Schools and small robotics clubs need a tracked smart car kit: a small vehicle on two tracks that pupils build with hand tools, program, and drive on floors, carpet and low ramps. We sell teaching equipment from a catalogue. A class kit is built once, then used daily and repaired by a teacher, so worn or broken parts must come out without taking the whole car apart.

The course is written for the STM32F103 processor, programmed over USB-C. The car needs a wireless serial link, a small display and sockets for the usual servos and sensors. Teachers add their own accessories at the front with M3 and M4 screws. Schools already have chargers with a 5.5 x 2.1 mm plug. The car must go straight, turn on the spot and report how far each track has run. It is used indoors, in dry rooms.

| Item | Target or limit |
|---|---|
| Volume | 1,000 kits a year |
| Catalogue price | about 120 dollars, complete |
| Size, ready to drive | at most 240 long, 200 wide, 150 mm high |
| Mass without accessories | at most 1.3 kg |
| Accessories on the front | 0.2 kg |
| Speed on the flat, loaded | at least 0.5 m/s, until the battery is nearly empty |
| Ramp | 15 degrees, loaded |
| Ground clearance | at least 12 mm |
| Travel measurement | steps of 1 mm or finer |
| Supply | 12 V class, rechargeable, 2 h at an average of 12 W |
| Track wear | usable up to 3 % stretch, retensioned without dismantling |
| Handling | lifted by either end of the chassis, with a snatch of three times the loaded weight |

## Design

**What the tracks must pull**

I size everything for 1.5 kg: the 1.3 kg limit plus 0.2 kg of accessories, or 14.7 N. The 15 degree ramp takes 14.7 x sin 15 = 3.8 N, or 1.9 N a track. Turning on the spot is harder, because the tracks scrub sideways, but no track can be asked for more than its grip. Half the weight at a friction of 0.7 gives 5.1 N.

I choose a bought link track, 43 mm wide with a 10.3 mm pitch. A one-piece rubber belt would be simpler, but it can't be shortened, and a torn one is scrap. Links come apart at a pin. Moulding my own links would put a tool on the bill of only 1,000 kits a year, which a 120 dollar price can't carry.

A sprocket turn moves 14 links, or 144 mm, so the working radius is 144 / 2π = 23 mm. The ramp then needs 0.044 N m and the scrubbing turn 0.12 N m. A 12 V, 37 mm gearmotor at 30:1 gives 0.12 N m rated, 0.42 N m stalled and 330 rpm free. The chain's own drag, which I put at 0.05 N m, comes on top. The ramp stays within the rating at 0.09 N m; a turn exceeds it, with up to 0.22 N m on carpet at a friction of 1. That lasts seconds and is about half of stall.

Speed settles the ratio. With the battery down at 9.6 V and 0.05 N m allowed for the chain, the motor turns at 264 - 39 = 225 rpm, or 0.54 m/s. At 50:1 even the free speed at 12 V would be 0.48 m/s.

**Two motors that don't fit end to end**

Each motor reaches 59 mm inward from its side plate, encoder socket included. From the plate's inner face to the outside of the track is another 52 mm. End to end, the car would be 2 x (59 + 52) = 222 mm wide, over the limit. I put the motors on a diagonal instead: the right track is driven at the nose, the left one at the tail. The side plates can then stand 75 mm apart, and the car is 179 mm wide over the tracks and 191 mm over their covers. Each motor leaves 16 mm to the opposite plate, where the other track's idler is bolted.

This layout also lets one side plate serve both sides, turned end for end. That leaves two different folded parts instead of three, which suits the price.

The motor's shaft stands 7 mm off its middle. Turned so that the body lies above the shaft, the gearbox clears the floor by 14.3 mm. The other way up it would clear by 0.3 mm.

I leave out road wheels and springs. On flat floors the four end wheels carry the car. The cost is that a ledge under the middle of a run pushes the chain up instead of lifting the car cleanly.

**Sprocket and idler**

The track has two rows of windows, 11 mm each side of its middle, so each sprocket is two flat toothed plates, 2 mm thick, 20 mm apart on brass spacers. Laser-cut plates need no gear cutting. Two of the four screws stand at a radius of 8.8 mm and two at 8.2 mm, so a pupil can bolt the plates up only with their teeth in line.

A turned 6061 hub carries them. Its bore is blind: pushed on until the shaft's end stops it, the teeth meet the windows and the hub stays 1 mm clear of the motor's boss. An M3 set screw bears on the shaft's flat. The 8 mm thick flange gives that screw room between the plate screws.

The sprocket overhangs on the gearbox's bush. In a jam the track pulls 0.42 / 0.023 = 18 N, 24.5 mm beyond the bush. In the 6 mm shaft that is 18 x 24.5 / 21.2 = 21 MPa, which is harmless. Wear of the bush is the real question, and needs a running test. An outer bearing would need a frame outside the track, far stiffer than its cover.

Each idler is two plain discs with a flanged ball bearing in each, on an M4 x 45 bolt. When a jam pulls through both runs, the idler takes 37 N, 28.5 mm out from the plate. The bolt's 3.1 mm core alone would see about 360 MPa. So a collar stands between wheel and plate, and the bolt clamps the stack: about 260 N of clamping keeps the collar from tipping on its foot, and 0.8 N m on the screw, beyond the drag of its locking patch, gives around 1,000 N. A sleeve between the inner rings keeps that force off the balls.

The bolt goes into a T-slot nut that slides in the side plate and can't turn, so tension is set from outside with one screwdriver. The idler moves 8 mm outward. The track is 38 x 10.3 = 391 mm long, so 16 mm of extra loop is 4 % of stretch. It also moves 2.5 mm inward, so that a taut new track can be closed.

**Sheet that is light and must survive being grabbed**

The deck and side plates are aluminium 5052-H32, laser-cut and folded. They weigh about 190 g. The same sheets in steel would add some 360 g and break the mass limit. A moulded chassis fails on tooling again.

The worst load on the deck is a lift by the nose: 44 N at its tip, 98 mm ahead of the front pair of deck screws, where the sheet is held down. In 1.5 mm sheet that is 44 x 98 / 44.7 = 96 MPa, against a yield of about 190. In 1 mm it would be 217 MPa, and the deck would stay bent. The side plates are 2 mm, because the idler bends them locally. Four brass hexagon ties hold them apart, and their flanges carry the deck.

Each motor's seat is open at the bottom. With the track, its cover and the sprocket off, the encoder unplugged and four screws out, the motor drops from the built frame. The motor screws are M3 x 5, so that only 3 mm enters the gearbox.

A finger drawn in between chain and teeth would be pulled with up to 18 N until someone reaches the slide switch. So a flat cover of 1.5 mm aluminium closes the open side of each track's loop. Two aluminium hexagon posts carry it, reaching out from the side plate through the loop. Two screws free it, and the same cover fits both sides. It stands 2 mm off the links and ends 12.5 mm above the floor. That leaves 7.3 mm open over the lower run, with the teeth 11.5 mm behind the cover. Through a slot 8 mm wide a screwdriver reaches the idler's bolt over its whole travel, presses it outward when loose and tightens it again.

**Boards, battery and cables**

The battery lies on the tail, the carrier board in the middle, and the flat front of the deck stays free for accessories. The 54 mm controller plugs in above the carrier. Laid in front of it, with the free flat kept, it would make the car 256 mm long. The driver and regulator are separate plug-in boards, so a burnt one is cheap to replace. The radio stands upright, with its aerial well above the metal deck, and sets the height at 135 mm.

Both motors stalled draw 4 A, and the regulator takes 0.5 A, which fits a 5 A fuse and a 6 A pack. The driver limits each motor to 2 A, also the limit of the encoder's plug. In a jam that still heats a motor with 12 x 2 = 24 W, and neither driver nor fuse ends it. Each motor's lead needs a self-resetting cut-out, to be chosen by test: it must carry a scrubbing turn, about 1 A, and open at stall, which with the battery down at 9.6 V is only 1.6 A. The pack holds 11.1 V x 2.5 Ah = 27.8 Wh, or 2.3 h at 12 W. Hook-and-loop tape holds it, so it peels off for replacement.

A six-wire ribbon runs from the carrier to each motor through one grommet in the deck. The encoder sits on the motor's rear shaft: 11 pulses x 4 x 30 = 1,320 counts a turn, or 0.11 mm each. The same sensor on the sprocket shaft would give steps of 3.3 mm.

**Building and repairing**

Motors and cover posts go on the side plates first, and sprockets and idlers are built on the bench. Ties join the sides, and the deck goes on. The ribbons are fed down and plugged in from the open underside. Then come the wheels, the tracks with their closing pins, the track covers, the boards, and the battery last. The need for easy repair is met: all that goes on after the deck, and each motor, comes off with the frame left built.

**Check against the brief**

- Size: met. 202 x 191 x 135 mm, and 210 mm long with the idlers fully out.
- Mass: not shown yet. I planned on 1.1 kg; the pieces add up to 1.24 kg, of which the track covers with their posts and screws take 0.07 kg. That leaves 0.06 kg for the cables, the cut-outs, the guards still to be added inside the loops and the small parts on the boards, which must still be weighed.
- 0.2 kg on the front: met. Even at the tip of the nose, 69 mm beyond the flanges, it stresses the deck by only about 3 MPa. Holes of 3.2 and 4.2 mm take M3 and M4 screws.
- Speed: 0.54 m/s at 9.6 V by calculation. Chain friction is to be tested: above 0.07 N m the car falls below 0.5 m/s and needs a faster gearbox.
- Ramp: the torque, 0.09 N m with the chain's drag, is within the rating; the grip of plastic links is to be tested.
- Ground clearance: met, 12.5 mm under the track covers and 14.3 mm under the gearboxes.
- Travel measurement: met, 0.11 mm a count, as long as the track doesn't slip on the floor.
- Turning on the spot: the torque, 0.22 N m, is within the 0.34 N m of stall at 9.6 V. Going straight needs a program that evens out the two tracks' counts, to be tested.
- Supply: met for a new pack, 2.3 h. An aged one will fall below 2 h, and must be replaced once it holds less than 24 / 11.1 = 2.2 Ah.
- Charging: the socket takes the 5.5 x 2.1 mm plug. Whether the schools' chargers are made for three lithium-ion cells, 12.6 V, must be asked; no other may be used.
- Electronics: the Bluetooth serial module, display, servo and sensor sockets are drawn. The STM32F103 and its programming over USB-C have yet to be shown in the controller's circuit diagram.
- Track wear: the take-up is met, 4 %, from outside. How a chain stretched by 3 % runs on the teeth is to be tested.
- Lifting: to be tested with 44 N at each end. The deck averages 96 MPa by the nose and less by the tail, but the sheet close round the screws sees more, which must be worked out first.
- Price: not costed; the parts list must be priced against 120 dollars. Bought track, untooled sheet and the shared side plate serve it.

Weak spots that stay open, and that I must put to the buyer: the bush under the overhung sprocket, an underside open to dust, and no emergency stop beyond the slide switch. A small finger can still get at the teeth under a cover's lower edge: ISO 13857 wants at least 20 mm behind a slot of 6 to 8 mm, and 40 mm where children under 14 can reach it, but they lie 11.5 mm behind. The covers don't guard the inner side of the loop: from below, 12 mm stay open between side plate and links, enough for a finger to reach the inner teeth of a car held up with its tracks running. The instructions must say that it is switched off before it is lifted, but that isn't enough: the teeth need guards inside the loop on both sides, which aren't in the model yet, to be tried before pupils drive the car. The ratings of the driver chip and the regulator's need for a low-resistance output capacitor must be checked against their data sheets before boards are ordered.

Protection of a jammed motor is missed: the cut-outs have still to be chosen, and the model below doesn't have them. I won't release it for pupils until they are in.

design.py (build123d, millimetres) builds the pieces and their assembly, and ends with product, the parts list, where each made piece names the folder of its shop programs. Its other words: bodies: what moves as one, the first standing still; joins: how the copies of a body hold; joints: a tree, each at 0 in the pose drawn; stops: copies that meet at the end of a range; couples: gears, screws, belts and cables; rolls: how it runs on the floor; cables: drawn only; order: each copy with the way it comes from, and how far; show: about six seconds of the product at work; along: threaded on before the wire is fixed; carries: the load of its use; yearly: how many are made in a year; spec: the ratings, loads, sizes and flows of such a product; drives: what moves each axis; tools: tool points with their payload; unit: two parts of one bought reducer or screw. Part 1 of 2:

FILE: design.py
"""Tracked smart car: a folded aluminium chassis on two link tracks, with an STM32 board stack and a 12 V battery.

X points to the nose, Y to the left, Z up. The right track is driven at the nose, the left one at the tail.
"""

import math

from build123d import *


BOTTOM = (Align.CENTER, Align.CENTER, Align.MIN)
TOP = (Align.CENTER, Align.CENTER, Align.MAX)

# Screws
M3, M3_PITCH, M3_CLEAR = 3, 0.5, 3.4
M4 = 4
THREAD_PITCHES = {2.5: 0.45, M3: M3_PITCH, M4: 0.7}
PAN_HEADS = {M3: (5.6, 2.4), M4: (8, 3.1)}  # ISO 7045: head diameter, head height
NUT_AF, NUT_HEXAGON_H, NUT_H = 5.5, 2.4, 4  # ISO 10511 M3
SET_SCREW_L = 8  # ISO 4026 M3

# Track link: X along the run, Y across, Z toward the tread; the pins lie in Z = 0
PITCH = 10.3  # of the taut track, with the play of its pins drawn out
TRACK_W = 43
KNUCKLE_R = 2
KNUCKLE_SPLITS = (3, 7.5, 14, 18)  # where the knuckles of two links alternate, each side of the middle
KNUCKLE_PLAY = 0.2
SHOE_HALF = PITCH / 2 - KNUCKLE_R - KNUCKLE_PLAY
GROUSER_W, GROUSER_H, GROUSER_BEVEL = 1.6, 3.2, 1.2
GROUSER_NOTCHES, NOTCH_SIZE = (-15.5, -5.2, 5.2, 15.5), (2.4, 0.6)
WEB_T, WEB_H = 1, 2.2
WEBS = ((2.9, -10), (7.4, 10), (14.1, -10), (17.9, 10))  # place across the link, slant
WINDOW_Y, WINDOW_W = 11, 2.8
WINDOW_START = GROUSER_W - SHOE_HALF
WINDOW_X = (WINDOW_START + PITCH / 2 - KNUCKLE_R) / 2  # the middle between the grouser and the next link
HORN_Y, HORN_T, HORN_W, HORN_H, HORN_TIP_R = 6.7, 1.8, 4, 6, 1.5
LINK_DRAFT = 2
PIN_D, PIN_L, PIN_HEAD_D, PIN_HEAD_H = 1.5, 42.5, 2.6, 0.4
PIN_FREE = 1.7  # the pin is tight in one link and turns in this bore of the next
PIN_PLAY = (PIN_FREE - PIN_D) / 2

# Running gear
TEETH = 14
RUN_PITCHES = 12
TOOTH_ANGLE = 360 / TEETH
WHEELBASE = RUN_PITCHES * PITCH
WRAP_R = PITCH / 2 / math.tan(math.pi / TEETH)  # from a wheel's axis to the middle of a link
AXLE_Z = WRAP_R + GROUSER_H
MID_X = -5  # half way between the axles
TRACK_Y = 68
DISC_T = 2
SPROCKET_D, SPROCKET_ROOT_D, TOOTH_ROOT_W, TOOTH_TIP_W = 47.5, 40.8, 3.8, 2.4
TOOTH_TIP_R, TOOTH_ROOT_R = 1, 1
SPROCKET_PCD, SPROCKET_SCREWS, WHEEL_HOLE = 17, 4, 3.2
SPROCKET_KEY = 0.6  # the screws in line with a tooth stand this much further out than those in line with a gap: the two plates bolt up only with their teeth in line
SPROCKET_GAP = 2 * WINDOW_Y - DISC_T  # the inner plate runs in the second row of windows
IDLER_D, IDLER_PCD, IDLER_SCREWS, IDLER_GAP, IDLER_TURN = 41, 19, 3, 16, 37
OVAL_W, OVAL_FLANK_R, OVAL_END_R, OVAL_PCD = 6, 9, 1.8, 24
BEARING_BORE, BEARING_D, BEARING_W, BEARING_FLANGE_D, BEARING_FLANGE_T = 4, 10, 4, 11.6, 0.8  # MF104ZZ
BEARING_INNER_D, BEARING_OUTER_BORE, BEARING_SEAT = 5.8, 8.4, 10
IDLER_END_PLAY = 0.4  # between the flanges of its two bearings, so that no tolerance of sleeve, spacers or sheet loads the balls
AXLE_L = 45
HUB_FLANGE_D, HUB_FLANGE_T, HUB_NECK_D, HUB_NECK_L, HUB_PILOT_D, HUB_PILOT_L = 24, 8, 10, 3.5, 8.8, 4.5
HUB_SET_Z, HUB_SET_ANGLE, HUB_PILOT_HOLE = -HUB_FLANGE_T / 2, -45, 9
HUB_DRILLED, HUB_UNREAMED, HUB_VENT = 5.8, 0.3, 3  # the blind bore's last stretch, beside the shaft's chamfer, and the hole in its floor
SLEEVE_D, SLEEVE_BORE, SLEEVE_EDGE, COLLAR_D, COLLAR_L = 6, 4.2, 0.1, 10, 12
LEAD_IN = 0.3

# Gearmotor, 37 mm class: six M3 holes on a 31 circle, one of them in line with the 6 mm D-shaft
GEARBOX_D, GEARBOX_L, GEARBOX_OFF, GEARBOX_PCD, GEARBOX_THREAD = 37, 22, 7, 31, 3.6
BOSS_D, BOSS_H = 12, 6
SHAFT_D, SHAFT_L, SHAFT_FLAT, FLAT_L = 6, 21, 5.5, 12
GEAR_FRONT, GEAR_ROOM, FINAL_GEAR_D, FINAL_GEAR_T, PINION_D, END_PLAY = 5, 14, 19, 4, 6, 0.1
GEARBOX_PLATES, GEARBOX_SEAM = (3, 1), 0.3  # its front and rear plate, which stand proud of the sleeve between them
CAN_D, CAN_L, CAN_WALL, REAR_BEARING_D = 33, 28, 1, 10
CAP_T, CAP_KEY = 2, (4, 2.5)  # the motor's plastic end cap, and its two keys in the can's rim
ROTOR_D, ROTOR_L, ROTOR_SHAFT_D, COMMUTATOR_D = 22, 17, 2, 7
ENCODER_D, ENCODER_GAP, MAGNET_D, MAGNET_T, MAGNET_GAP, ENCODER_SOCKET_R = 32, 2.5, 14, 3.5, 1, 9
GEAR_RATIO, FREE_RPM, RATED_NM, STALL_NM = 30, 330, 0.12, 0.42
MOTOR_SCREW_ANGLES = (30, 150, 210, 330)

# Deck
SPARE_HOLE, LARGE_HOLE = 3.2, 4.2
DECK_Z, DECK_T, DECK_L, DECK_W, DECK_CORNER_R = 62, 1.5, 168, 126, 1.5
NOSE_ANGLE, NOSE_BEND_R = 43, 2
NOSE_L, NOSE_TIP_W, NOSE_SHOULDER, NOSE_SHOULDER_W = 34.5, 74, 22.5, 110
NOSE_NOTCH_W, NOSE_NOTCH_L = 27, 6.5
NOSE_SLOT_AT, NOSE_SLOT_Y, NOSE_SLOT_L, NOSE_SLOT_W = 9.5, 26.5, 19, 4
FOLD_SLOT_LIP, FOLD_SLOT_R = 0.9, 0.8  # how far the slots in the fold reach into the flat on either side
NOSE_HOLES = ((22, NOSE_SLOT_Y, LARGE_HOLE), (17, 6.3, SPARE_HOLE))  # down the nose, each side of the middle, diameter
POST_XS, POST_Y, POST_L = (-16, 41), 46.5, 28
EDGE_HOLE_Y, EDGE_HOLE_XS = 54.5, (-76, -26, 37, 61)
POST_ROW_XS = (6, 13.5, 23, 74)  # spare holes in line with the posts
DECK_SCREW_PATTERN = ((-11, 22.5), (0, 28.5), (11, 22.5))  # into each side plate's flange
DECK_HOLES = {SPARE_HOLE: ((77, 23.5), (77, 0), (68.5, 8.5), (60, 0), (60.5, 14.5), (53, 14), (31, 14.5), (3, 15)),
              LARGE_HOLE: ((23, 14), (20.5, 8))}  # x, each side of the middle
TAIL_SLOT_XS, TAIL_SLOT_Y, TAIL_SLOT_L, TAIL_SLOT_W = (-63.5, -34), 45.5, 23, 3.2
CABLE_HOLE_X = -8.5  # both motor ribbons pass here

# Rubber grommet in that hole
RUBBER_GROMMET_HOLE = 20  # hole in the panel
RUBBER_GROMMET_T = 1.5  # panel thickness
RUBBER_GROMMET_BORE = 15  # bore, for the cable
RUBBER_GROMMET_OD = 25  # flange diameter
RUBBER_GROMMET_F = 2  # flange thickness, each side
RUBBER_GROMMET_H = 5.5  # height over all
RUBBER_GROMMET_SKIN = 0  # skin that closes the bore at the outer face, 0 if open

# Side plates and ties
SIDE_T, SIDE_L, SIDE_GAP, SIDE_BOTTOM_Z, SIDE_CORNER_R, SIDE_CLIP = 2, 176, 75, 15.5, 4, 15
SIDE_Y = SIDE_GAP / 2
SIDE_LOW, SIDE_HIGH = SIDE_BOTTOM_Z - AXLE_Z, DECK_Z - DECK_T - AXLE_Z
FLANGE_L, FLANGE_W, FLANGE_R, RELIEF_W, RELIEF_L = 90, 22, 2, 2, 6.5
WEB_DROP = 0.3  # the web's upper edge stays under the flange's face, so that the deck seats on the flange
TIE_SPAN, TIE_ZS = 167, (21.5, 37)  # the pair at the tail is like that at the nose
TAKE_UP, SLACKEN = 8, 2.5  # the idler's travel from a new, taut track: outward for 4 % of wear (a link less takes 5.2), inward to close the track
AXLE_SLOT_W, AXLE_SLOT_R = 5, 1  # takes the rib of a T-slot nut for slot 5
HEX_AF, HEX_THREAD, HEX_DRILLED = 5, 7.5, 10  # hexagon bar; depth of its M3 threads and of their holes

# Track covers, each on two posts that reach out through the track's loop
COVER_T, COVER_BOTTOM_Z, COVER_CORNER_R, COVER_POST_L = 1.5, 12.5, 10, 52
COVER_R = WRAP_R + KNUCKLE_R  # the treads stand proud of the cover's edge
COVER_POSTS = ((30, 0), (-30, 0))  # along the side plate, up from the axles; clear of both wheels
COVER_SLOT_W = 8  # lets a screwdriver through to the idler's bolt

# T-slot nut M4 for slot 5, on each idler's axle
SLOT_NUT_L, SLOT_NUT_W, SLOT_NUT_B, SLOT_NUT_EDGE = 11.5, 8, 3.7, 2.4  # length, width, thickness, height of its upright sides
SLOT_NUT_NECK, SLOT_NUT_RIB, SLOT_NUT_END = 4.8, 0.8, 4  # width and height of its rib; from the thread to the near end
SLOT_NUT_BALL, SLOT_NUT_OUT = 2, 0.8  # its sprung ball, and how far that stands out

# Connectors: pins along X, the mouth toward -Y or up
GRID, POST_SQ, PIN_HOLE = 2.54, 0.64, 1  # 2.54 mm pin headers
HEADER_OUT, TAIL, SOCKET_H = 6, 2.8, 8.5
PINCH = 0.02  # how much narrower a contact or a header's bar is than its pin
STACK = SOCKET_H + GRID  # from a board's top to the underside of the board plugged into it
JUMPER_H = 6.5
SHROUDS = {  # pins, pitch, width, thickness, depth, wall, from the pins to the housing's back (None: upright)
    "Motor socket": (6, 2.5, 17.4, 6.1, 7, 0.8, 2.2),  # JST XH
    "Servo bus socket": (3, 2.5, 9.9, 6.1, 7, 0.8, 2.2),  # JST XH
    "Sensor socket": (8, 1.25, 11.8, 3.6, 4.2, 0.5, 1),  # 1.25 mm wafer
    "Expansion socket": (5, 1.25, 8, 3.6, 4.2, 0.5, 1),  # 1.25 mm wafer
    "Encoder socket": (6, 2, 13.9, 4.8, 6, 0.6, None)}  # JST PH
SHROUD_FLOOR, PLUG_OUT, WIRE_D = 1.4, 2.3, 1.2
TERMINAL_PITCH, TERMINAL_W, TERMINAL_FRONT, TERMINAL_BACK, TERMINAL_H, TERMINAL_ENTRY_Z = 5, 10.4, 4, 3.8, 10, 3.5
DOVETAIL_W, DOVETAIL_OUT, DOVETAIL_H, DOVETAIL_Y = 1.4, 0.6, 6, 2.6  # joins terminal blocks in a row
CAGE_W, CAGE_H, CAGE_Z, TERMINAL_SCREW_D, TERMINAL_SCREW_L, TERMINAL_HEAD_D, TERMINAL_HEAD_H = 3.6, 5.5, 1, 2.5, 2.6, 3.2, 1.6
FERRULE_D, FERRULE_L, FERRULE_TUBE_D, FERRULE_TUBE_L, FERRULE_BORE = 4.7, 9, 2, 6, 3.4
SWITCH_PITCH, SWITCH_L, SWITCH_DEPTH, SWITCH_H, SWITCH_WAFER, SWITCH_KNOB, SWITCH_KNOB_L, SWITCH_TRAVEL = 4, 15.5, 4, 6, 1.6, 4, 6.5, 3
PIN_FIELDS = {  # pins in a row, rows, pitch, hole
    **{f"{kind} {rows}x{count}": (count, rows, GRID, PIN_HOLE) for kind, rows, count in (
        ("Socket", 1, 16), ("Socket", 1, 8), ("Socket", 1, 6), ("Socket", 1, 4), ("Header", 1, 16), ("Header", 1, 8), ("Header", 1, 6),
        ("Header", 1, 4), ("Header", 1, 3), ("Header", 2, 3), ("Header", 3, 3), ("Header", 3, 4))},
    **{kind: (count, 1, pitch, PIN_HOLE if pitch > 2 else 0.55) for kind, (count, pitch, *_) in SHROUDS.items()},
    "Terminal": (2, 1, TERMINAL_PITCH, 1.3), "Switch": (3, 1, SWITCH_PITCH, 1.2)}

# Boards. A connector is (kind, x, y, angle, side of the board: 1 on top, -1 below)
BOARD_T = 1.6
CARRIER_Z = DECK_Z + POST_L
MODULE_Z = CARRIER_Z + BOARD_T + STACK
CARRIER_MARGIN, CARRIER_HOLE = 4, 3.2
RIBBON_NOTCH, RIBBON_NOTCH_R = (4, 18), 1.5  # in the carrier's rear edge: the left motor's ribbon goes down here, clear of the battery
CONTROLLER_SIZE, CONTROLLER_HOLES, CONTROLLER_ROWS, MODULE_HOLE = 54, 47.5, 19 * GRID, 3
DRIVER_ROWS = 5 * GRID
REGULATOR_END = 21.5
USB_AT, USB_LEGS, USB_PEGS = (23.4, -11.5), ((-3.13, 4.32, 1.7), (1.05, 4.32, 1.2)), (-2.6, 2.89, 0.65)  # USB-C receptacle: slots of its shell, and its pegs
MODULES = {
    "Controller board": dict(at=(2.5, -11.3), size=(CONTROLLER_SIZE, CONTROLLER_SIZE), corner=3.5, holes=[(x * CONTROLLER_HOLES / 2, y * CONTROLLER_HOLES / 2) for x in (1, -1) for y in (1, -1)], connectors={
        "J1": ("Header 1x16", 0, -CONTROLLER_ROWS / 2, 0, -1), "J2": ("Header 1x16", 0, CONTROLLER_ROWS / 2, 0, -1),
        "J3": ("Socket 1x6", 23.7, 4, 90, 1), "J4": ("Header 1x4", -25.2, -13, 90, 1), "J5": ("Header 2x3", -22.5, -1, 90, 1)}),
    "Regulator board": dict(at=(5.5, 25.1), size=(46.5, 17.7), corner=1.5, holes=[(15.5, -5.7), (-20, 5.7)], connectors={
        "J1": ("Header 1x6", REGULATOR_END, 0, 90, -1), "J2": ("Header 1x4", -REGULATOR_END, -3, 90, -1)}),
    "Driver board": dict(at=(19.8, 42.5), size=(21, 16.2), corner=0.5, holes=[], connectors={
        "J1": ("Header 1x8", 0, -DRIVER_ROWS / 2, 0, -1), "J2": ("Header 1x8", 0, DRIVER_ROWS / 2, 0, -1)})}
MODULE_SOCKETS = dict(zip(("J11", "J12", "J13", "J14", "J15", "J16"), (
    (kind.replace("Header", "Socket"), module["at"][0] + x, module["at"][1] + y, angle, 1)
    for module in MODULES.values() for kind, x, y, angle, side in module["connectors"].values() if side < 0)))
CARRIER_CONNECTORS = {
    "J1": ("Terminal", 28.5, -45.5, 0, 1), "SW1": ("Switch", 31, -2.5, 90, 1),
    "J2": ("Motor socket", 33.8, 26, 90, 1),
    "J3": ("Motor socket", -4.8, 0, -90, 1),  # looks out of the rear edge
    "J4": ("Servo bus socket", 33.5, -18.6, 90, 1), "J5": ("Sensor socket", 37, -32, 90, 1), "J6": ("Expansion socket", 15.8, -44.2, 0, 1),
    "J7": ("Header 3x3", -8, -44.7, 0, 1), "J8": ("Header 3x4", 3.3, -44.7, 0, 1), "J9": ("Header 1x3", 37, 39.5, 90, 1),
    "J10": ("Socket 1x4", 37.5, 11.5, 90, 1), "J17": ("Socket 1x4", 0.8, 48.5, 0, 1), **MODULE_SOCKETS}
BOARDS = {"Carrier board": dict(at=(0, 0), connectors=CARRIER_CONNECTORS), **MODULES}
CARRIER_CENTRE = (sum(POST_XS) / 2, 0)
CARRIER_SIZE = (POST_XS[1] - POST_XS[0] + 2 * CARRIER_MARGIN, 2 * (POST_Y + CARRIER_MARGIN))

# Display and radio modules
DISPLAY_W, DISPLAY_L, DISPLAY_T, DISPLAY_EDGE, DISPLAY_HOLE = 30, 28.5, 1.2, 1.6, 2
GLASS_W, GLASS_L, GLASS_T, GLASS_FROM = 27, 19.3, 1.5, 4.5
FLEX_W, FLEX_T, FLEX_NOTCH, FLEX_UNDER = 12, 0.15, (14, 2), 8  # the glass's tail, which folds round a notch in the board
RADIO_W, RADIO_H, RADIO_T, RADIO_BACK, RADIO_PIN_Z = 15.5, 32.5, 1.2, 1.3, 1.6
RADIO_CARD_W, RADIO_CARD_H, RADIO_CARD_T = 13, 27, 0.8
AERIAL_W, AERIAL_H, AERIAL_TRACK, AERIAL_TURNS, RADIO_PADS, RADIO_PAD_PITCH = 11, 3.2, 0.5, 4, 13, 1.5

# Battery pack, about the middle of its underside
BATTERY_X, BATTERY_L, BATTERY_W, BATTERY_H, BATTERY_CORNER_R, BATTERY_EDGE = -54.5, 65, 93, 25, 3, 1.8
TAPE_SIZE, TAPE_T = (50, 70), 0.75  # low-profile hook-and-loop tape, each half as closed
CASE_FLOOR, CASE_DRAFT = 1.8, 1
JACK_X, JACK_Z, JACK_D, JACK_L, JACK_BORE, JACK_DEPTH, JACK_PIN = -6, 13, 10, 12, 6, 9.5, 2  # socket for a 5.5 x 2.1 charging plug with a barrel of 9.5, its mouth just proud of the case
LEAD_D, CORE_D, LEAD_Y, LEAD_Z = 4, 1.7, 39, 6  # two cores of 0.75 mm2
JACK_BODY_D, JACK_BODY_L = 12, 9  # its body behind the wall of the case
GROMMET_D, GROMMET_IN, GROMMET_OUT, GROMMET_BORE, GROMMET_FLANGE_D, GROMMET_FLANGE_T = 6, 5, 3, 3.6, 7.5, 2  # its bore grips the lead, its flange lies behind the wall


def mirrored(places):
    """Each (x, y) and its twin on the other side of the middle."""
    return sorted({(x, side * y) for x, y in places for side in (1, -1)})


def polar(radius, degrees):
    return radius * math.cos(math.radians(degrees)), radius * math.sin(math.radians(degrees))


def ring(pcd, count, start=0):
    return [polar(pcd / 2, start + 360 * k / count) for k in range(count)]


# ---------------------------------------------------------------- chassis

def deck_holes():
    """(x, y, diameter) of the round holes in the flat of the deck."""
    rows = [*((x, y, d) for d, places in DECK_HOLES.items() for x, y in places),
            *((x, EDGE_HOLE_Y, SPARE_HOLE) for x in EDGE_HOLE_XS), *((x, POST_Y, SPARE_HOLE) for x in POST_ROW_XS),
            *((x, POST_Y, M3_CLEAR) for x in POST_XS), *((x, y, M3_CLEAR) for x, y in DECK_SCREW_PATTERN)]
    return [(x, y, d) for x0, y0, d in rows for x, y in mirrored([(x0, y0)])]


NOSE_SETBACK = (NOSE_BEND_R + DECK_T) * math.tan(math.radians(NOSE_ANGLE / 2))  # from the fold's sharp corner to where its radius ends


def nose_outline():
    """The nose from the end of the bend: (down the nose from the fold, across)."""
    half = [(NOSE_SETBACK, DECK_W / 2), (NOSE_SHOULDER, NOSE_SHOULDER_W / 2), (NOSE_L, NOSE_TIP_W / 2), (NOSE_L, NOSE_NOTCH_W / 2), (NOSE_L - NOSE_NOTCH_L, NOSE_NOTCH_W / 2)]
    return [(s, -y) for s, y in half] + half[::-1]


def make_deck():
    """Its top face is Z = 0. The first row of nose slots runs through the fold."""
    fold = DECK_L / 2
    nose = Plane(origin=(fold, 0, 0), x_dir=(math.cos(math.radians(NOSE_ANGLE)), 0, -math.sin(math.radians(NOSE_ANGLE))), z_dir=(math.sin(math.radians(NOSE_ANGLE)), 0, math.cos(math.radians(NOSE_ANGLE))))
    with BuildPart() as deck:
        with BuildSketch() as flat:
            with Locations((-NOSE_SETBACK / 2, 0)):
                Rectangle(DECK_L - NOSE_SETBACK, DECK_W)
            fillet(flat.vertices().group_by(Axis.X)[0], DECK_CORNER_R)
            for x, y, d in deck_holes():
                with Locations((x, y)):
                    Circle(d / 2, mode=Mode.SUBTRACT)
            with Locations(*mirrored([(x, TAIL_SLOT_Y) for x in TAIL_SLOT_XS])):
                SlotOverall(TAIL_SLOT_L, TAIL_SLOT_W, mode=Mode.SUBTRACT)
            with Locations((CABLE_HOLE_X, 0)):
                Circle(RUBBER_GROMMET_HOLE / 2, mode=Mode.SUBTRACT)
        extrude(amount=-DECK_T)
        with BuildSketch(Plane.YZ.offset(fold - NOSE_SETBACK)):
            with Locations((0, -DECK_T / 2)):
                Rectangle(DECK_W, DECK_T)
        revolve(axis=Axis((fold - NOSE_SETBACK, 0, -DECK_T - NOSE_BEND_R), (0, 1, 0)), revolution_arc=NOSE_ANGLE)
        with BuildSketch(nose) as lip:
            Polygon(*nose_outline(), align=None)
            fillet(lip.vertices().filter_by(lambda v: v.X > NOSE_SETBACK + 1), DECK_CORNER_R)
            for s, y, d in NOSE_HOLES:
                with Locations(*mirrored([(s, y)])):
                    Circle(d / 2, mode=Mode.SUBTRACT)
            with Locations(*mirrored([(NOSE_SLOT_AT, NOSE_SLOT_Y)])):
                RectangleRounded(NOSE_SLOT_W, NOSE_SLOT_L, DECK_CORNER_R, mode=Mode.SUBTRACT)
        extrude(amount=-DECK_T)
        for y in (NOSE_SLOT_Y, -NOSE_SLOT_Y):
            with BuildSketch(Plane.YZ.offset(fold - NOSE_SETBACK)):
                with Locations((y, -DECK_T / 2)):
                    Rectangle(NOSE_SLOT_L, 2 * DECK_T)
            revolve(axis=Axis((fold - NOSE_SETBACK, 0, -DECK_T - NOSE_BEND_R), (0, 1, 0)), revolution_arc=NOSE_ANGLE, mode=Mode.SUBTRACT)
            for plane, start, way in ((Plane.XY, fold - NOSE_SETBACK, -1), (nose, NOSE_SETBACK, 1)):
                with BuildSketch(plane) as end:
                    with Locations((start + way * FOLD_SLOT_LIP / 2, y)):
                        Rectangle(FOLD_SLOT_LIP, NOSE_SLOT_L)
                    fillet(end.vertices().group_by(Axis.X)[min(0, -way)], FOLD_SLOT_R)
                extrude(amount=-DECK_T, mode=Mode.SUBTRACT)
    return deck.part


def make_rubber_grommet_grommet():
    with BuildPart() as grommet:
        with Locations((0, 0, RUBBER_GROMMET_F / 2), (0, 0, -RUBBER_GROMMET_T - RUBBER_GROMMET_F / 2)):
            Cylinder(RUBBER_GROMMET_OD / 2, RUBBER_GROMMET_F)
        fillet(grommet.edges(), 0.4 * RUBBER_GROMMET_F)
        with Locations((0, 0, -RUBBER_GROMMET_T / 2)):
            Cylinder(RUBBER_GROMMET_HOLE / 2, RUBBER_GROMMET_T)  # the groove that the panel sits in
        with Locations((0, 0, RUBBER_GROMMET_F - RUBBER_GROMMET_SKIN)):
            Cylinder(RUBBER_GROMMET_BORE / 2, RUBBER_GROMMET_H - RUBBER_GROMMET_SKIN, align=(Align.CENTER, Align.CENTER, Align.MAX), mode=Mode.SUBTRACT)
        rims = grommet.edges().filter_by(GeomType.CIRCLE).filter_by(lambda e: abs(e.radius - RUBBER_GROMMET_BORE / 2) < 0.01).sort_by(Axis.Z)
        fillet(rims[:1] if RUBBER_GROMMET_SKIN else rims, 0.2 * RUBBER_GROMMET_F)
    return grommet.part


MOTOR_SCREWS = [(WHEELBASE / 2 + x, GEARBOX_OFF + y) for x, y in (polar(GEARBOX_PCD / 2, a) for a in MOTOR_SCREW_ANGLES)]
TIES = [(side * TIE_SPAN / 2, z - AXLE_Z) for side in (1, -1) for z in TIE_ZS]
FLANGE_HOLES = [(side * (x - MID_X), SIDE_Y - y) for x, y in DECK_SCREW_PATTERN for side in (1, -1)]  # along the plate, in from its inner face
BOSS_SLOT = BOSS_D + 0.4


def make_side_plate():
    """One plate serves both sides, turned end for end. X runs toward its motor, Y up from the axles, Z outward."""
    bend_y = SIDE_HIGH - SIDE_T - FLANGE_R
    with BuildPart() as plate:
        with BuildSketch() as web:
            with Locations((0, SIDE_LOW)):
                Rectangle(SIDE_L, SIDE_HIGH - WEB_DROP - SIDE_LOW, align=(Align.CENTER, Align.MIN))
            chamfer(web.vertices().group_by(Axis.Y)[-1], SIDE_CLIP)
            fillet(web.vertices(), SIDE_CORNER_R)
            with Locations((WHEELBASE / 2, SIDE_LOW)):  # open below, so that a motor drops out of the built frame
                SlotCenterToCenter(-2 * SIDE_LOW, BOSS_SLOT, rotation=90, mode=Mode.SUBTRACT)
            fillet(web.vertices().group_by(Axis.Y)[0].filter_by(lambda v: abs(v.X - WHEELBASE / 2) < BOSS_SLOT), FLANGE_R)
            with Locations((0, SIDE_HIGH)):
                Rectangle(FLANGE_L + RELIEF_W, 2 * (SIDE_HIGH - bend_y), mode=Mode.SUBTRACT)
            with Locations(*[(side * (FLANGE_L + RELIEF_W) / 2, SIDE_HIGH) for side in (1, -1)]):
                SlotOverall(2 * RELIEF_L, RELIEF_W, rotation=90, mode=Mode.SUBTRACT)
            with Locations(*MOTOR_SCREWS, *TIES, *COVER_POSTS):
                Circle(M3_CLEAR / 2, mode=Mode.SUBTRACT)
            with Locations((-WHEELBASE / 2 - TAKE_UP - SLOT_NUT_END - AXLE_SLOT_R, 0)):  # the idler's nut slides here to tension the track, and can't turn
                RectangleRounded(TAKE_UP + SLOT_NUT_L + SLACKEN + 2 * AXLE_SLOT_R, AXLE_SLOT_W, AXLE_SLOT_R, align=(Align.MIN, Align.CENTER), mode=Mode.SUBTRACT)
        extrude(amount=SIDE_T)
        with BuildSketch(Plane.XZ.offset(-bend_y)):
            with Locations((0, SIDE_T / 2)):
                Rectangle(FLANGE_L, SIDE_T)
        revolve(axis=Axis((0, bend_y, -FLANGE_R), (-1, 0, 0)), revolution_arc=90)
        with BuildSketch(Plane.XZ.offset(-SIDE_HIGH)) as flange:
            with Locations((0, -FLANGE_R)):
                Rectangle(FLANGE_L, FLANGE_W - SIDE_T - FLANGE_R, align=(Align.CENTER, Align.MAX))
            fillet(flange.vertices().group_by(Axis.Y)[0], FLANGE_R)
            with Locations(*[(x, -inward) for x, inward in FLANGE_HOLES]):
                Circle(M3_CLEAR / 2, mode=Mode.SUBTRACT)
        extrude(amount=SIDE_T)
    return plate.part


def hexagon_bar(length):
    """Hexagon with an M3 thread in each end."""
    with BuildPart() as bar:
        with BuildSketch():
            RegularPolygon(HEX_AF / 2, 6, major_radius=False)
        extrude(amount=length)
        with Locations(Pos(), Pos(0, 0, length) * Rot(180, 0, 0)):
            Cylinder(M3 / 2, HEX_THREAD, align=BOTTOM, mode=Mode.SUBTRACT)
            Cylinder((M3 - M3_PITCH) / 2, HEX_DRILLED, align=BOTTOM, mode=Mode.SUBTRACT)
    return bar.part


def make_cross_tie():
    return hexagon_bar(SIDE_GAP)


def make_board_post():
    return hexagon_bar(POST_L)


def make_sprocket_spacer():
    return hexagon_bar(SPROCKET_GAP)


def make_idler_spacer():
    return hexagon_bar(IDLER_GAP)


def make_cover_post():
    return hexagon_bar(COVER_POST_L)


def make_track_cover():
    """Closes the open side of a track's loop. X and Y are those of the side plate, and Z = 0 is its inner face."""
    low = COVER_BOTTOM_Z - AXLE_Z
    with BuildPart() as cover:
        with BuildSketch() as sheet:
            with Locations((0, low)):
                Rectangle(WHEELBASE + 2 * COVER_R, COVER_R - low, align=(Align.CENTER, Align.MIN))
            fillet(sheet.vertices().group_by(Axis.Y)[-1], COVER_R)
            fillet(sheet.vertices().group_by(Axis.Y)[0], COVER_CORNER_R)
            with Locations(*COVER_POSTS):
                Circle(M3_CLEAR / 2, mode=Mode.SUBTRACT)
            with Locations((-WHEELBASE / 2 - (TAKE_UP - SLACKEN) / 2, 0)):  # follows the idler's bolt over its whole travel
                SlotOverall(TAKE_UP + SLACKEN + COVER_SLOT_W, COVER_SLOT_W, mode=Mode.SUBTRACT)
        extrude(amount=COVER_T)
    return cover.part


# ---------------------------------------------------------------- wheels

SPROCKET_HOLES = [polar((SPROCKET_PCD + (-1) ** k * SPROCKET_KEY) / 2, 360 * k / SPROCKET_SCREWS) for k in range(SPROCKET_SCREWS)]
HUB_Y = TRACK_Y - WINDOW_Y - DISC_T / 2  # from the middle of the car to the face that carries the inner sprocket
HUB_FLOOR = SIDE_Y + SHAFT_L - HUB_Y  # and from that face to the end of the motor's shaft


def sprocket_outline():
    """A toothed disc, with one tooth on +X."""
    root, tip = SPROCKET_ROOT_D / 2, SPROCKET_D / 2
    with BuildSketch() as tooth:
        Polygon((root - 1, -TOOTH_ROOT_W / 2 - 0.2), (tip, -TOOTH_TIP_W / 2), (tip, TOOTH_TIP_W / 2), (root - 1, TOOTH_ROOT_W / 2 + 0.2), align=None)
        fillet(tooth.vertices().group_by(Axis.X)[-1], TOOTH_TIP_R)
    with BuildSketch() as outline:
        Circle(root)
        with PolarLocations(0, TEETH):
            add(tooth.sketch)
        fillet(outline.vertices().filter_by(lambda v: math.hypot(v.X, v.Y) < root + 0.01), TOOTH_ROOT_R)
        with Locations(*SPROCKET_HOLES):
            Circle(WHEEL_HOLE / 2, mode=Mode.SUBTRACT)
    return outline.sketch


def make_outer_sprocket():
    with BuildPart() as plate:
        extrude(sprocket_outline(), amount=DISC_T)
    return plate.part


def make_inner_sprocket():
    with BuildPart() as plate:
        extrude(sprocket_outline(), amount=DISC_T)
        Hole(HUB_PILOT_HOLE / 2)
    return plate.part


def make_hub():
    """Z = 0 is the face that carries the inner sprocket. The shaft's end stops on the floor of the bore, which puts the teeth in line with the track.

    The set screw lies between two of the screw holes.
    """
    mouth, reamed = -HUB_FLANGE_T - HUB_NECK_L, HUB_FLOOR - HUB_UNREAMED
    with BuildPart() as hub:
        with BuildSketch(Plane.XZ) as section:
            Polygon((SHAFT_D / 2, mouth), (HUB_NECK_D / 2, mouth), (HUB_NECK_D / 2, -HUB_FLANGE_T), (HUB_FLANGE_D / 2, -HUB_FLANGE_T),
                    (HUB_FLANGE_D / 2, 0), (HUB_PILOT_D / 2, 0), (HUB_PILOT_D / 2, HUB_PILOT_L), (HUB_VENT / 2, HUB_PILOT_L),
                    (HUB_VENT / 2, HUB_FLOOR), (HUB_DRILLED / 2, HUB_FLOOR), (HUB_DRILLED / 2, reamed), (SHAFT_D / 2, reamed), align=None)
            ends = section.vertices().group_by(Axis.Y)
            chamfer(ends[0] + ends[-1], LEAD_IN)
        revolve(axis=Axis.Z)
        with Locations(*SPROCKET_HOLES):
            Hole(M3_CLEAR / 2)
        with Locations(Plane(origin=(0, 0, HUB_SET_Z), z_dir=(*polar(1, HUB_SET_ANGLE), 0))):
            Cylinder(M3 / 2, HUB_FLANGE_D, align=BOTTOM, mode=Mode.SUBTRACT)
    return hub.part


def make_idler_disc():
    """The bearing goes in from +Z, up to its flange."""
    with BuildSketch() as oval:
        with Locations((OVAL_FLANK_R - OVAL_W / 2, 0)):
            Circle(OVAL_FLANK_R)
        with Locations((OVAL_W / 2 - OVAL_FLANK_R, 0)):
            Circle(OVAL_FLANK_R, mode=Mode.INTERSECT)
        fillet(oval.vertices().filter_by(lambda v: abs(v.Y) > 1), OVAL_END_R)
    with BuildPart() as disc:
        with BuildSketch():
            Circle(IDLER_D / 2)
            Circle(BEARING_SEAT / 2, mode=Mode.SUBTRACT)  # H7 seat of an MF104 bearing
            with Locations(*ring(IDLER_PCD, IDLER_SCREWS)):
                Circle(WHEEL_HOLE / 2, mode=Mode.SUBTRACT)
            with PolarLocations(OVAL_PCD / 2, IDLER_SCREWS, 180 / IDLER_SCREWS):
                add(oval.sketch, mode=Mode.SUBTRACT)
        extrude(amount=DISC_T)
        chamfer(disc.edges().group_by(Axis.Z)[-1].filter_by(GeomType.CIRCLE).filter_by(lambda e: abs(e.radius - BEARING_SEAT / 2) < 0.01), LEAD_IN)
    return disc.part


IDLER_FACE = IDLER_GAP / 2 + DISC_T  # from the middle of the track to the outside of a disc
BEARING_FACE = IDLER_FACE + BEARING_FLANGE_T  # and to the outside of a bearing that is pushed home
SLEEVE_L = 2 * (BEARING_FACE - BEARING_W) + IDLER_END_PLAY
STANDOFF_L = TRACK_Y - BEARING_FACE - SIDE_Y - SIDE_T


def make_bearing_sleeve():
    """Stands between the two inner rings, so that the axle bolt doesn't load the balls. It is threaded on the bolt before the wheel is closed."""
    with BuildPart() as sleeve:
        Cylinder(SLEEVE_D / 2, SLEEVE_L, align=BOTTOM)
        Hole(SLEEVE_BORE / 2)
        chamfer(sleeve.edges().filter_by(GeomType.CIRCLE).group_by(SortBy.RADIUS)[-1], SLEEVE_EDGE)
        chamfer(sleeve.edges().filter_by(GeomType.CIRCLE).group_by(SortBy.RADIUS)[0], LEAD_IN)
    return sleeve.part


def make_axle_collar():
    """Holds the idler off the side plate; its nose bears on the inner ring alone."""
    with BuildPart() as collar:
        Cylinder(COLLAR_D / 2, COLLAR_L, align=BOTTOM)
        chamfer(collar.edges().filter_by(GeomType.CIRCLE), LEAD_IN)
        Cylinder(SLEEVE_D / 2, STANDOFF_L, align=BOTTOM)
        chamfer(collar.edges().group_by(Axis.Z)[-1], SLEEVE_EDGE)
        Hole(SLEEVE_BORE / 2)
        chamfer(collar.edges().filter_by(GeomType.CIRCLE).group_by(SortBy.RADIUS)[0], LEAD_IN)
    return collar.part


def make_bearing_outer_ring():
    """Z = 0 is the underside of the flange. The shields lie below the faces of the rings."""
    with BuildPart() as outer:
        Cylinder(BEARING_FLANGE_D / 2, BEARING_FLANGE_T, align=BOTTOM)
        Cylinder(BEARING_D / 2, BEARING_W - BEARING_FLANGE_T, align=TOP)
        chamfer(outer.edges().group_by(Axis.Z)[0], 0.2)
        Hole(BEARING_OUTER_BORE / 2)
        with Locations((0, 0, BEARING_FLANGE_T - BEARING_W / 2)):
            Cylinder(BEARING_OUTER_BORE / 2, BEARING_W - 0.6)
        Hole(BEARING_INNER_D / 2 + 0.03)
    return outer.part


def make_bearing_inner_ring():
    with BuildPart() as inner:
        with Locations((0, 0, BEARING_FLANGE_T)):
            Cylinder(BEARING_INNER_D / 2, BEARING_W, align=TOP)
        Hole(BEARING_BORE / 2)
    return inner.part


# ---------------------------------------------------------------- track

def knuckles():
    """(x, y from, y to) of each knuckle. Those at -X include the outermost, and grip the pin."""
    edges = [-TRACK_W / 2, *(-y for y in KNUCKLE_SPLITS[::-1]), *KNUCKLE_SPLITS, TRACK_W / 2]
    play = lambda y: 0 if abs(y) == TRACK_W / 2 else KNUCKLE_PLAY / 2
    return [(PITCH / 2 * (1 if k % 2 else -1), a + play(a), b - play(b)) for k, (a, b) in enumerate(zip(edges, edges[1:]))]


def track_link():
    lean = math.tan(math.radians(LINK_DRAFT))
    grouser_x = GROUSER_W / 2 - SHOE_HALF
    with BuildPart() as link:
        Box(2 * SHOE_HALF, TRACK_W, KNUCKLE_R, align=TOP)
        with Locations(*mirrored([(WINDOW_START, WINDOW_Y)])):
            Box(PITCH, WINDOW_W, PITCH, align=(Align.MIN, Align.CENTER, Align.CENTER), mode=Mode.SUBTRACT)
        for x, a, b in knuckles():
            with BuildSketch(Plane.XZ.offset(-b)):
                with Locations((x, 0)):
                    Circle(KNUCKLE_R)
                with Locations((x - math.copysign(KNUCKLE_R + KNUCKLE_PLAY, x) / 2, 0)):
                    Rectangle(KNUCKLE_R + KNUCKLE_PLAY, KNUCKLE_R, align=(Align.CENTER, Align.MAX))
                with Locations((x, 0)):
                    Polygon((0, 0), (-math.copysign(KNUCKLE_R + GROUSER_W / 2, x), 0), (-math.copysign(KNUCKLE_R + GROUSER_W / 2 - lean * KNUCKLE_R, x), KNUCKLE_R), (0, KNUCKLE_R), align=None)
            extrude(amount=b - a)
        with BuildSketch():
            for y, slant in WEBS:
                for side in (1, -1):
                    with Locations((0.3, side * y)):
                        Rectangle(2 * SHOE_HALF - GROUSER_W + 0.5, WEB_T, rotation=side * slant)
        extrude(amount=WEB_H, taper=LINK_DRAFT)
        with BuildPart(mode=Mode.PRIVATE) as grouser:
            with BuildSketch():
                with Locations((grouser_x, 0)):
                    Rectangle(GROUSER_W, TRACK_W)
            extrude(amount=GROUSER_H, taper=LINK_DRAFT)
            chamfer(grouser.edges().group_by(Axis.Z)[-1].filter_by(Axis.X), GROUSER_BEVEL)
            with Locations(*[(grouser_x, y, GROUSER_H) for y in GROUSER_NOTCHES]):
                Box(2 * GROUSER_W, *NOTCH_SIZE, align=TOP, mode=Mode.SUBTRACT)
        add(grouser.part)
        with BuildPart(mode=Mode.PRIVATE) as horn:
            with BuildSketch(Plane.XY.offset(-KNUCKLE_R)):
                Rectangle(HORN_W, HORN_T)
            extrude(amount=-HORN_H, taper=LINK_DRAFT)
            fillet(horn.edges().group_by(Axis.Z)[0].filter_by(Axis.Y), HORN_TIP_R)
        with Locations(*mirrored([(0, HORN_Y)])):
            add(horn.part)
        for x, d in ((-PITCH / 2, PIN_D), (PITCH / 2 - PIN_PLAY, PIN_FREE)):
            with Locations(Plane.XZ.location * Pos(x, 0)):
                Cylinder(d / 2, TRACK_W, mode=Mode.SUBTRACT)
    return link.part


def track_pin():
    """In its link's outer knuckles, with the head at -Y."""
    with BuildPart() as pin:
        with Locations(Plane.XZ.location * Pos(-PITCH / 2, 0, TRACK_W / 2)):
            Cylinder(PIN_D / 2, PIN_L, align=TOP)
            Cylinder(PIN_HEAD_D / 2, PIN_HEAD_H, align=BOTTOM)
    return pin.part


def track_loop():
    """Each link's place in a loop about the origin: along the upper run to the nose, round, and back."""
    half = [Pos(PITCH * k - WHEELBASE / 2, 0, WRAP_R) for k in range(RUN_PITCHES)]
    half += [Pos(WHEELBASE / 2, 0, 0) * Rot(0, TOOTH_ANGLE * k, 0) * Pos(0, 0, WRAP_R) for k in range(TEETH // 2)]
    return half + [Rot(0, 180, 0) * place for place in half]


def make_track():
    """The whole chain of links and pins, closed, as it lies round its two wheels."""
    link, pin = track_link().solid(), track_pin().solid()
    return Compound([place * part for place in track_loop() for part in (link, pin)])


# ---------------------------------------------------------------- gearmotor

CAN_END = -GEARBOX_L - CAN_L
ENCODER_FACE = CAN_END - ENCODER_GAP - BOARD_T
GEARBOX_HOLES = [(x, GEARBOX_OFF + y) for x, y in ring(GEARBOX_PCD, 6, 30)]


def make_gearmotor_case():
    """Z = 0 is the gearbox's face, and the output shaft turns about Z."""
    with BuildPart() as case:
        with Locations((0, GEARBOX_OFF, 0)):
            Cylinder(GEARBOX_D / 2, GEARBOX_PLATES[0], align=TOP)
            Cylinder(GEARBOX_D / 2 - GEARBOX_SEAM, GEARBOX_L, align=TOP)
            Cylinder(CAN_D / 2, -CAN_END - CAP_T, align=TOP)
        with Locations((0, GEARBOX_OFF, -GEARBOX_L)):
            Cylinder(GEARBOX_D / 2, GEARBOX_PLATES[1], align=BOTTOM)
        with Locations((0, GEARBOX_OFF, CAN_END + CAP_T)):
            Box(CAN_D, *CAP_KEY, align=BOTTOM, mode=Mode.SUBTRACT)
        Cylinder(BOSS_D / 2, BOSS_H, align=BOTTOM)
        with Locations((0, GEARBOX_OFF, -GEAR_FRONT)):
            Cylinder(GEARBOX_D / 2 - CAN_WALL, GEAR_ROOM, align=TOP, mode=Mode.SUBTRACT)  # room of the gear train
            Cylinder(ROTOR_SHAFT_D / 2 + 0.02, -ENCODER_FACE, align=TOP, mode=Mode.SUBTRACT)
        with Locations((0, GEARBOX_OFF, -GEARBOX_L - CAN_WALL)):
            Cylinder(ROTOR_D / 2 + 0.5, CAN_L - CAN_WALL - CAP_T, align=TOP, mode=Mode.SUBTRACT)  # bore between the magnets
        Cylinder(SHAFT_D / 2 + 0.03, 2 * BOSS_H, mode=Mode.SUBTRACT)  # output bush
        with Locations(*GEARBOX_HOLES):
            Cylinder(M3 / 2, GEARBOX_THREAD, align=TOP, mode=Mode.SUBTRACT)
    return case.part


def make_gearmotor_cap():
    """Closes the can and carries the rear bearing; about the rotor's axis, with Z = 0 as its outer face."""
    with BuildPart() as cap:
        Cylinder(CAN_D / 2, CAP_T, align=BOTTOM)
        fillet(cap.edges().group_by(Axis.Z)[0], CAP_T / 2)
        with BuildSketch(Plane.XY.offset(CAP_T)):
            Rectangle(CAN_D, CAP_KEY[0])
            Circle(CAN_D / 2, mode=Mode.INTERSECT)
            Circle(ROTOR_D / 2 + 0.5, mode=Mode.SUBTRACT)
        extrude(amount=CAP_KEY[1])
        Cylinder(REAR_BEARING_D / 2, ENCODER_GAP, align=TOP)
        Hole(ROTOR_SHAFT_D / 2 + 0.02)
    return cap.part


def make_gearmotor_shaft():
    """With its final gear as a plain disc; the flat faces +X."""
    with BuildPart() as shaft:
        Cylinder(SHAFT_D / 2, SHAFT_L, align=BOTTOM)
        chamfer(shaft.edges().group_by(Axis.Z)[-1], 0.5)
        Cylinder(SHAFT_D / 2, GEAR_FRONT + END_PLAY, align=TOP)
        with Locations((0, 0, -GEAR_FRONT - END_PLAY)):
            Cylinder(FINAL_GEAR_D / 2, FINAL_GEAR_T, align=TOP)
        with Locations((SHAFT_FLAT - SHAFT_D / 2, 0, SHAFT_L)):
            Box(SHAFT_D, SHAFT_D, FLAT_L, align=(Align.MIN, Align.CENTER, Align.MAX), mode=Mode.SUBTRACT)
    return shaft.part


def make_gearmotor_rotor():
    """Pinion, armature and commutator on one shaft, about its own axis."""
    with BuildPart() as rotor:
        with Locations((0, 0, -GEAR_FRONT - FINAL_GEAR_T - 2 * END_PLAY)):
            Cylinder(ROTOR_SHAFT_D / 2, MAGNET_T + MAGNET_GAP - ENCODER_FACE - GEAR_FRONT - FINAL_GEAR_T, align=TOP)
            Cylinder(PINION_D / 2, GEAR_ROOM - FINAL_GEAR_T - 3 * END_PLAY, align=TOP)
        with Locations((0, 0, -GEARBOX_L - CAN_WALL - END_PLAY)):
            Cylinder(COMMUTATOR_D / 2, CAN_L - CAN_WALL - CAP_T - 2 * END_PLAY, align=TOP)
        with Locations((0, 0, -GEARBOX_L - 3 * CAN_WALL)):
            Cylinder(ROTOR_D / 2, ROTOR_L, align=TOP)
    return rotor.part


def make_encoder_magnet():
    with BuildPart() as magnet:
        Cylinder(MAGNET_D / 2, MAGNET_T, align=TOP)
        Hole(ROTOR_SHAFT_D / 2)
    return magnet.part


def make_encoder_board():
    """Z = 0 is its outer face, with two Hall sensors a quarter turn apart."""
    with BuildPart() as board:
        Cylinder(ENCODER_D / 2, BOARD_T, align=BOTTOM)
        Hole(ROTOR_SHAFT_D)
        with PolarLocations(MAGNET_D / 2 + 1.5, 2, -45, 180):
            Box(1.5, 4, 4.5, align=TOP)
    return board.part


# ---------------------------------------------------------------- standard fasteners

def pan_screw(d, length):
    head_d, head_h = PAN_HEADS[d]
    with BuildPart() as screw:
        Cylinder(head_d / 2, head_h, align=BOTTOM)
        fillet(screw.edges().group_by(Axis.Z)[-1], 0.55 * head_h)
        Cylinder(d / 2, length, align=TOP)
        chamfer(screw.edges().group_by(Axis.Z)[0], 0.7 * THREAD_PITCHES[d])
        with BuildSketch(Plane.XY.offset(head_h)):
            Rectangle(d, d / 4)
            Rectangle(d / 4, d)
        extrude(amount=-0.6 * head_h, mode=Mode.SUBTRACT)
    return screw.part


def make_set_screw():
    with BuildPart() as screw:
        Cylinder(M3 / 2, SET_SCREW_L, align=TOP)
        chamfer(screw.edges().group_by(Axis.Z)[0], 0.35)
        with BuildSketch():
            RegularPolygon(0.75, 6, major_radius=False)
        extrude(amount=-1.5, mode=Mode.SUBTRACT)
    return screw.part


def make_deck_nut():
    with BuildPart() as nut:
        Cylinder(NUT_AF / 2 - 0.2, NUT_H, align=BOTTOM)
        chamfer(nut.edges().group_by(Axis.Z)[-1], 0.5)
        with BuildSketch():
            RegularPolygon(NUT_AF / 2, 6, major_radius=False)
        extrude(amount=NUT_HEXAGON_H)
        Hole(M3 / 2)
    return nut.part


def make_axle_nut():
    """A T-slot nut. Its shoulders lie on Z = 0, and its rib stands in the side plate's slot, along X."""
    low = SLOT_NUT_W / 2 - (SLOT_NUT_B - SLOT_NUT_EDGE)  # half the width of the underside, between 45 degree bevels
    half = [(SLOT_NUT_NECK / 2, SLOT_NUT_RIB), (SLOT_NUT_NECK / 2, 0), (SLOT_NUT_W / 2, 0), (SLOT_NUT_W / 2, -SLOT_NUT_EDGE), (low, -SLOT_NUT_B)]
    with BuildPart() as nut:
        with BuildSketch(Plane.YZ.offset(-SLOT_NUT_END)):
            Polygon(*[(-y, z) for y, z in half], *half[::-1], align=None)
        extrude(amount=SLOT_NUT_L)
        with Locations((SLOT_NUT_L - SLOT_NUT_END - SLOT_NUT_BALL / 2 - 0.6, 0, SLOT_NUT_BALL / 2 - SLOT_NUT_B - SLOT_NUT_OUT)):
            Sphere(SLOT_NUT_BALL / 2)
        Hole(M4 / 2)
    return nut.part


# ---------------------------------------------------------------- connectors

def pin_field(kind):
    """The pins of a connector about its own origin, row by row."""
    count, rows, pitch, _ = PIN_FIELDS[kind]
    return [((k - (count - 1) / 2) * pitch, (row - (rows - 1) / 2) * pitch) for row in range(rows) for k in range(count)]


def seat(connector):
    """Where a connector stands on its board."""
    _, x, y, angle, side = connector
    return Pos(x, y, BOARD_T if side > 0 else 0) * Rot(0, 0, angle) * Rot(0 if side > 0 else 180, 0, 0)


def pins_on_board(connector):
    return [tuple((seat(connector) * Pos(*at)).position)[:2] for at in pin_field(connector[0])]


def header_bar(kind):
    with BuildPart() as bar:
        with BuildSketch():
            with Locations(*pin_field(kind)):
                Rectangle(GRID, GRID - 0.8)
                Rectangle(GRID - 0.6, GRID)
                Rectangle(POST_SQ - PINCH, POST_SQ - PINCH, mode=Mode.SUBTRACT)
        extrude(amount=GRID)
    return bar.part


def header_pins(kind):
    with BuildPart() as pins:
        with Locations(*[(x, y, -TAIL) for x, y in pin_field(kind)]):
            Box(POST_SQ, POST_SQ, TAIL + GRID + HEADER_OUT, align=BOTTOM)
    return pins.part


def socket_strip(kind):
    field = pin_field(kind)
    with BuildPart() as strip:
        Box(len(field) * GRID, GRID, SOCKET_H, align=BOTTOM)
        with Locations(*[(x, y, SOCKET_H) for x, y in field]):
            Box(POST_SQ, POST_SQ - PINCH, HEADER_OUT + 0.5, align=TOP, mode=Mode.SUBTRACT)
            Box(1.4, 1.4, 0.4, align=TOP, mode=Mode.SUBTRACT)
        with Locations(*field):
            Box(POST_SQ, POST_SQ, TAIL, align=TOP)
    return strip.part


def make_jumper():
    with BuildPart() as jumper:
        Box(2 * GRID - 0.1, GRID - 0.1, JUMPER_H, align=BOTTOM)
        with Locations((GRID / 2, 0), (-GRID / 2, 0)):
            Box(POST_SQ, POST_SQ - PINCH, JUMPER_H, align=BOTTOM, mode=Mode.SUBTRACT)
        with Locations((0, 0, JUMPER_H)):
            Box(GRID + 1.2, 1.2, 1.2, align=TOP, mode=Mode.SUBTRACT)
    return jumper.part


def shroud_frame(kind):
    """The middle of a shrouded socket's back, with Z out of its mouth."""
    thick, back = SHROUDS[kind][3], SHROUDS[kind][6]
    return Pos() if back is None else Pos(0, -back, thick / 2) * Rot(90, 0, 0)


def shroud_keys(kind):
    count, pitch, _, thick, _, wall, _ = SHROUDS[kind]
    return [(side * (count - 1) * pitch / 2, (thick - wall) / 2, SHROUD_FLOOR + 1.5) for side in (1, -1)]


def shrouded_socket(kind, tail=TAIL):
    count, pitch, width, thick, depth, wall, back = SHROUDS[kind]
    side = pitch / 4
    with BuildPart() as socket:
        with Locations(shroud_frame(kind)):
            Box(width, thick, depth, align=BOTTOM)
            with Locations((0, 0, SHROUD_FLOOR)):
                Box(width - 2 * wall, thick - 2 * wall, depth, align=BOTTOM, mode=Mode.SUBTRACT)
            if pitch >= 2:
                with Locations(*shroud_keys(kind)):
                    Box(1, wall, depth, align=BOTTOM, mode=Mode.SUBTRACT)
            with Locations(*[(x, 0, -back - side / 2 if back else 0) for x, _ in pin_field(kind)]):
                Box(side, side, depth - 1 + (back or 0), align=BOTTOM)
        if tail:
            with Locations(*[(x, y, -tail) for x, y in pin_field(kind)]):
                Box(side, side, tail + (thick / 2 if back else 0), align=BOTTOM)
    return socket.part

def keyed_plug(kind):
    """Drawn in its socket's shroud frame."""
    count, pitch, width, thick, depth, wall, _ = SHROUDS[kind]
    with BuildPart() as plug:
        with Locations((0, 0, SHROUD_FLOOR)):
            Box(width - 2 * wall, thick - 2 * wall, depth - SHROUD_FLOOR + PLUG_OUT, align=BOTTOM)
        with Locations((0, 0, depth + PLUG_OUT)):
            Box(width, thick - 2 * wall, 0.8, align=TOP)
        with Locations(*shroud_keys(kind)):
            Box(0.8, wall, depth - SHROUD_FLOOR - 1.5, align=BOTTOM)
        with Locations(*pin_field(kind)):
            Box(pitch / 4 - PINCH, pitch / 4, depth - 0.5, align=BOTTOM, mode=Mode.SUBTRACT)
        with Locations(*[(x, y, depth + PLUG_OUT) for x, y in pin_field(kind)]):
            Box(WIRE_D + 0.3, WIRE_D + 0.6, PLUG_OUT, align=TOP, mode=Mode.SUBTRACT)
    return plug.part


def make_terminal_housing():
    with BuildPart() as housing:
        with BuildSketch(Plane.YZ):
            Polygon((-TERMINAL_FRONT, 0), (TERMINAL_BACK, 0), (TERMINAL_BACK, 0.6 * TERMINAL_H), (2.3, TERMINAL_H), (-3.2, TERMINAL_H), (-TERMINAL_FRONT, 0.7 * TERMINAL_H), align=None)
        extrude(amount=TERMINAL_W / 2, both=True)
        with Locations((TERMINAL_W / 2, DOVETAIL_Y)):
            Box(2 * DOVETAIL_OUT, DOVETAIL_W, DOVETAIL_H, align=BOTTOM)
        with Locations(*[(x, CAGE_W / 2, CAGE_Z) for x, _ in pin_field("Terminal")]):
            Box(CAGE_W, 2 * TERMINAL_FRONT, CAGE_H, align=(Align.CENTER, Align.MAX, Align.MIN), mode=Mode.SUBTRACT)
        with Locations(*pin_field("Terminal")):
            Cylinder(TERMINAL_HEAD_D / 2 + 0.1, TERMINAL_H, align=BOTTOM, mode=Mode.SUBTRACT)
    return housing.part


def make_terminal_clamps():
    """Two cages, each with a thread for its screw and a solder pin."""
    with BuildPart() as clamps:
        with Locations(*[(x, y, CAGE_Z) for x, y in pin_field("Terminal")]):
            Box(CAGE_W, CAGE_W, CAGE_H, align=BOTTOM)
            Cylinder(0.5, TAIL + CAGE_Z, align=TOP)
        with Locations(*[(x, y, TERMINAL_ENTRY_Z) for x, y in pin_field("Terminal")]):
            Cylinder(TERMINAL_SCREW_D / 2, CAGE_H, align=BOTTOM, mode=Mode.SUBTRACT)
            Cylinder(FERRULE_TUBE_D / 2 + 0.02, CAGE_W, rotation=(90, 0, 0), mode=Mode.SUBTRACT)
    return clamps.part


def make_terminal_screw():
    """Z = 0 is its tip."""
    with BuildPart() as screw:
        Cylinder(TERMINAL_SCREW_D / 2, TERMINAL_SCREW_L, align=BOTTOM)
        with Locations((0, 0, TERMINAL_SCREW_L)):
            Cylinder(TERMINAL_HEAD_D / 2, TERMINAL_HEAD_H, align=BOTTOM)
            with Locations((0, 0, TERMINAL_HEAD_H)):
                Box(0.6, TERMINAL_HEAD_D, 0.7, align=TOP, mode=Mode.SUBTRACT)
    return screw.part


def make_ferrule():
    """Z = 0 is where the tube leaves the collar."""
    with BuildPart() as ferrule:
        Cylinder(FERRULE_D / 2, FERRULE_L, align=BOTTOM)
        chamfer(ferrule.edges().group_by(Axis.Z)[0], 0.8)
        Cylinder(FERRULE_TUBE_D / 2, FERRULE_TUBE_L, align=TOP)
        with Locations((0, 0, FERRULE_L)):
            Cylinder(FERRULE_BORE / 2, FERRULE_L - 2, align=TOP, mode=Mode.SUBTRACT)
    return ferrule.part


def make_switch_frame():
    with BuildPart() as frame:
        Box(SWITCH_L, SWITCH_DEPTH, SWITCH_H, align=(Align.CENTER, Align.MAX, Align.MIN))
        with Locations((0, -SWITCH_DEPTH, SWITCH_H / 2)):
            Box(SWITCH_KNOB + SWITCH_TRAVEL, SWITCH_DEPTH, SWITCH_KNOB + 0.1, mode=Mode.SUBTRACT)
        with Locations(*pin_field("Switch")):
            Box(0.9, 0.5, TAIL, align=(Align.CENTER, Align.MAX, Align.MAX))
    return frame.part


def make_switch_wafer():
    with BuildPart() as wafer:
        Box(SWITCH_L, SWITCH_WAFER, SWITCH_H, align=(Align.CENTER, Align.MIN, Align.MIN))
    return wafer.part


def make_switch_knob():
    """In its ON place."""
    with BuildPart() as knob:
        with Locations((-SWITCH_TRAVEL / 2, -SWITCH_DEPTH / 2 - 0.05, SWITCH_H / 2)):
            Box(SWITCH_KNOB, SWITCH_KNOB_L + SWITCH_DEPTH / 2, SWITCH_KNOB, align=(Align.CENTER, Align.MAX, Align.CENTER))
        chamfer(knob.edges().group_by(Axis.Y)[0], 0.3)
    return knob.part


# ---------------------------------------------------------------- circuit boards

POSTS = mirrored([(x, POST_Y) for x in POST_XS])


def bare_board(name, size, corner, holes, hole_d, centre=(0, 0)):
    with BuildSketch() as outline:
        with Locations(centre):
            RectangleRounded(*size, corner)
        if holes:
            with Locations(*holes):
                Circle(hole_d / 2, mode=Mode.SUBTRACT)
        for connector in BOARDS[name]["connectors"].values():
            with Locations(*pins_on_board(connector)):
                Circle(PIN_FIELDS[connector[0]][3] / 2, mode=Mode.SUBTRACT)
    return outline.sketch


def module_outline(name):
    return bare_board(name, MODULES[name]["size"], MODULES[name]["corner"], MODULES[name]["holes"], MODULE_HOLE)


def make_carrier_board():
    with BuildPart() as board:
        extrude(bare_board("Carrier board", CARRIER_SIZE, CARRIER_MARGIN, POSTS, CARRIER_HOLE, CARRIER_CENTRE), amount=BOARD_T)
        with BuildSketch():
            with Locations((POST_XS[0] - CARRIER_MARGIN, 0)):
                RectangleRounded(2 * RIBBON_NOTCH[0], RIBBON_NOTCH[1], RIBBON_NOTCH_R)
        extrude(amount=BOARD_T, mode=Mode.SUBTRACT)
    return board.part
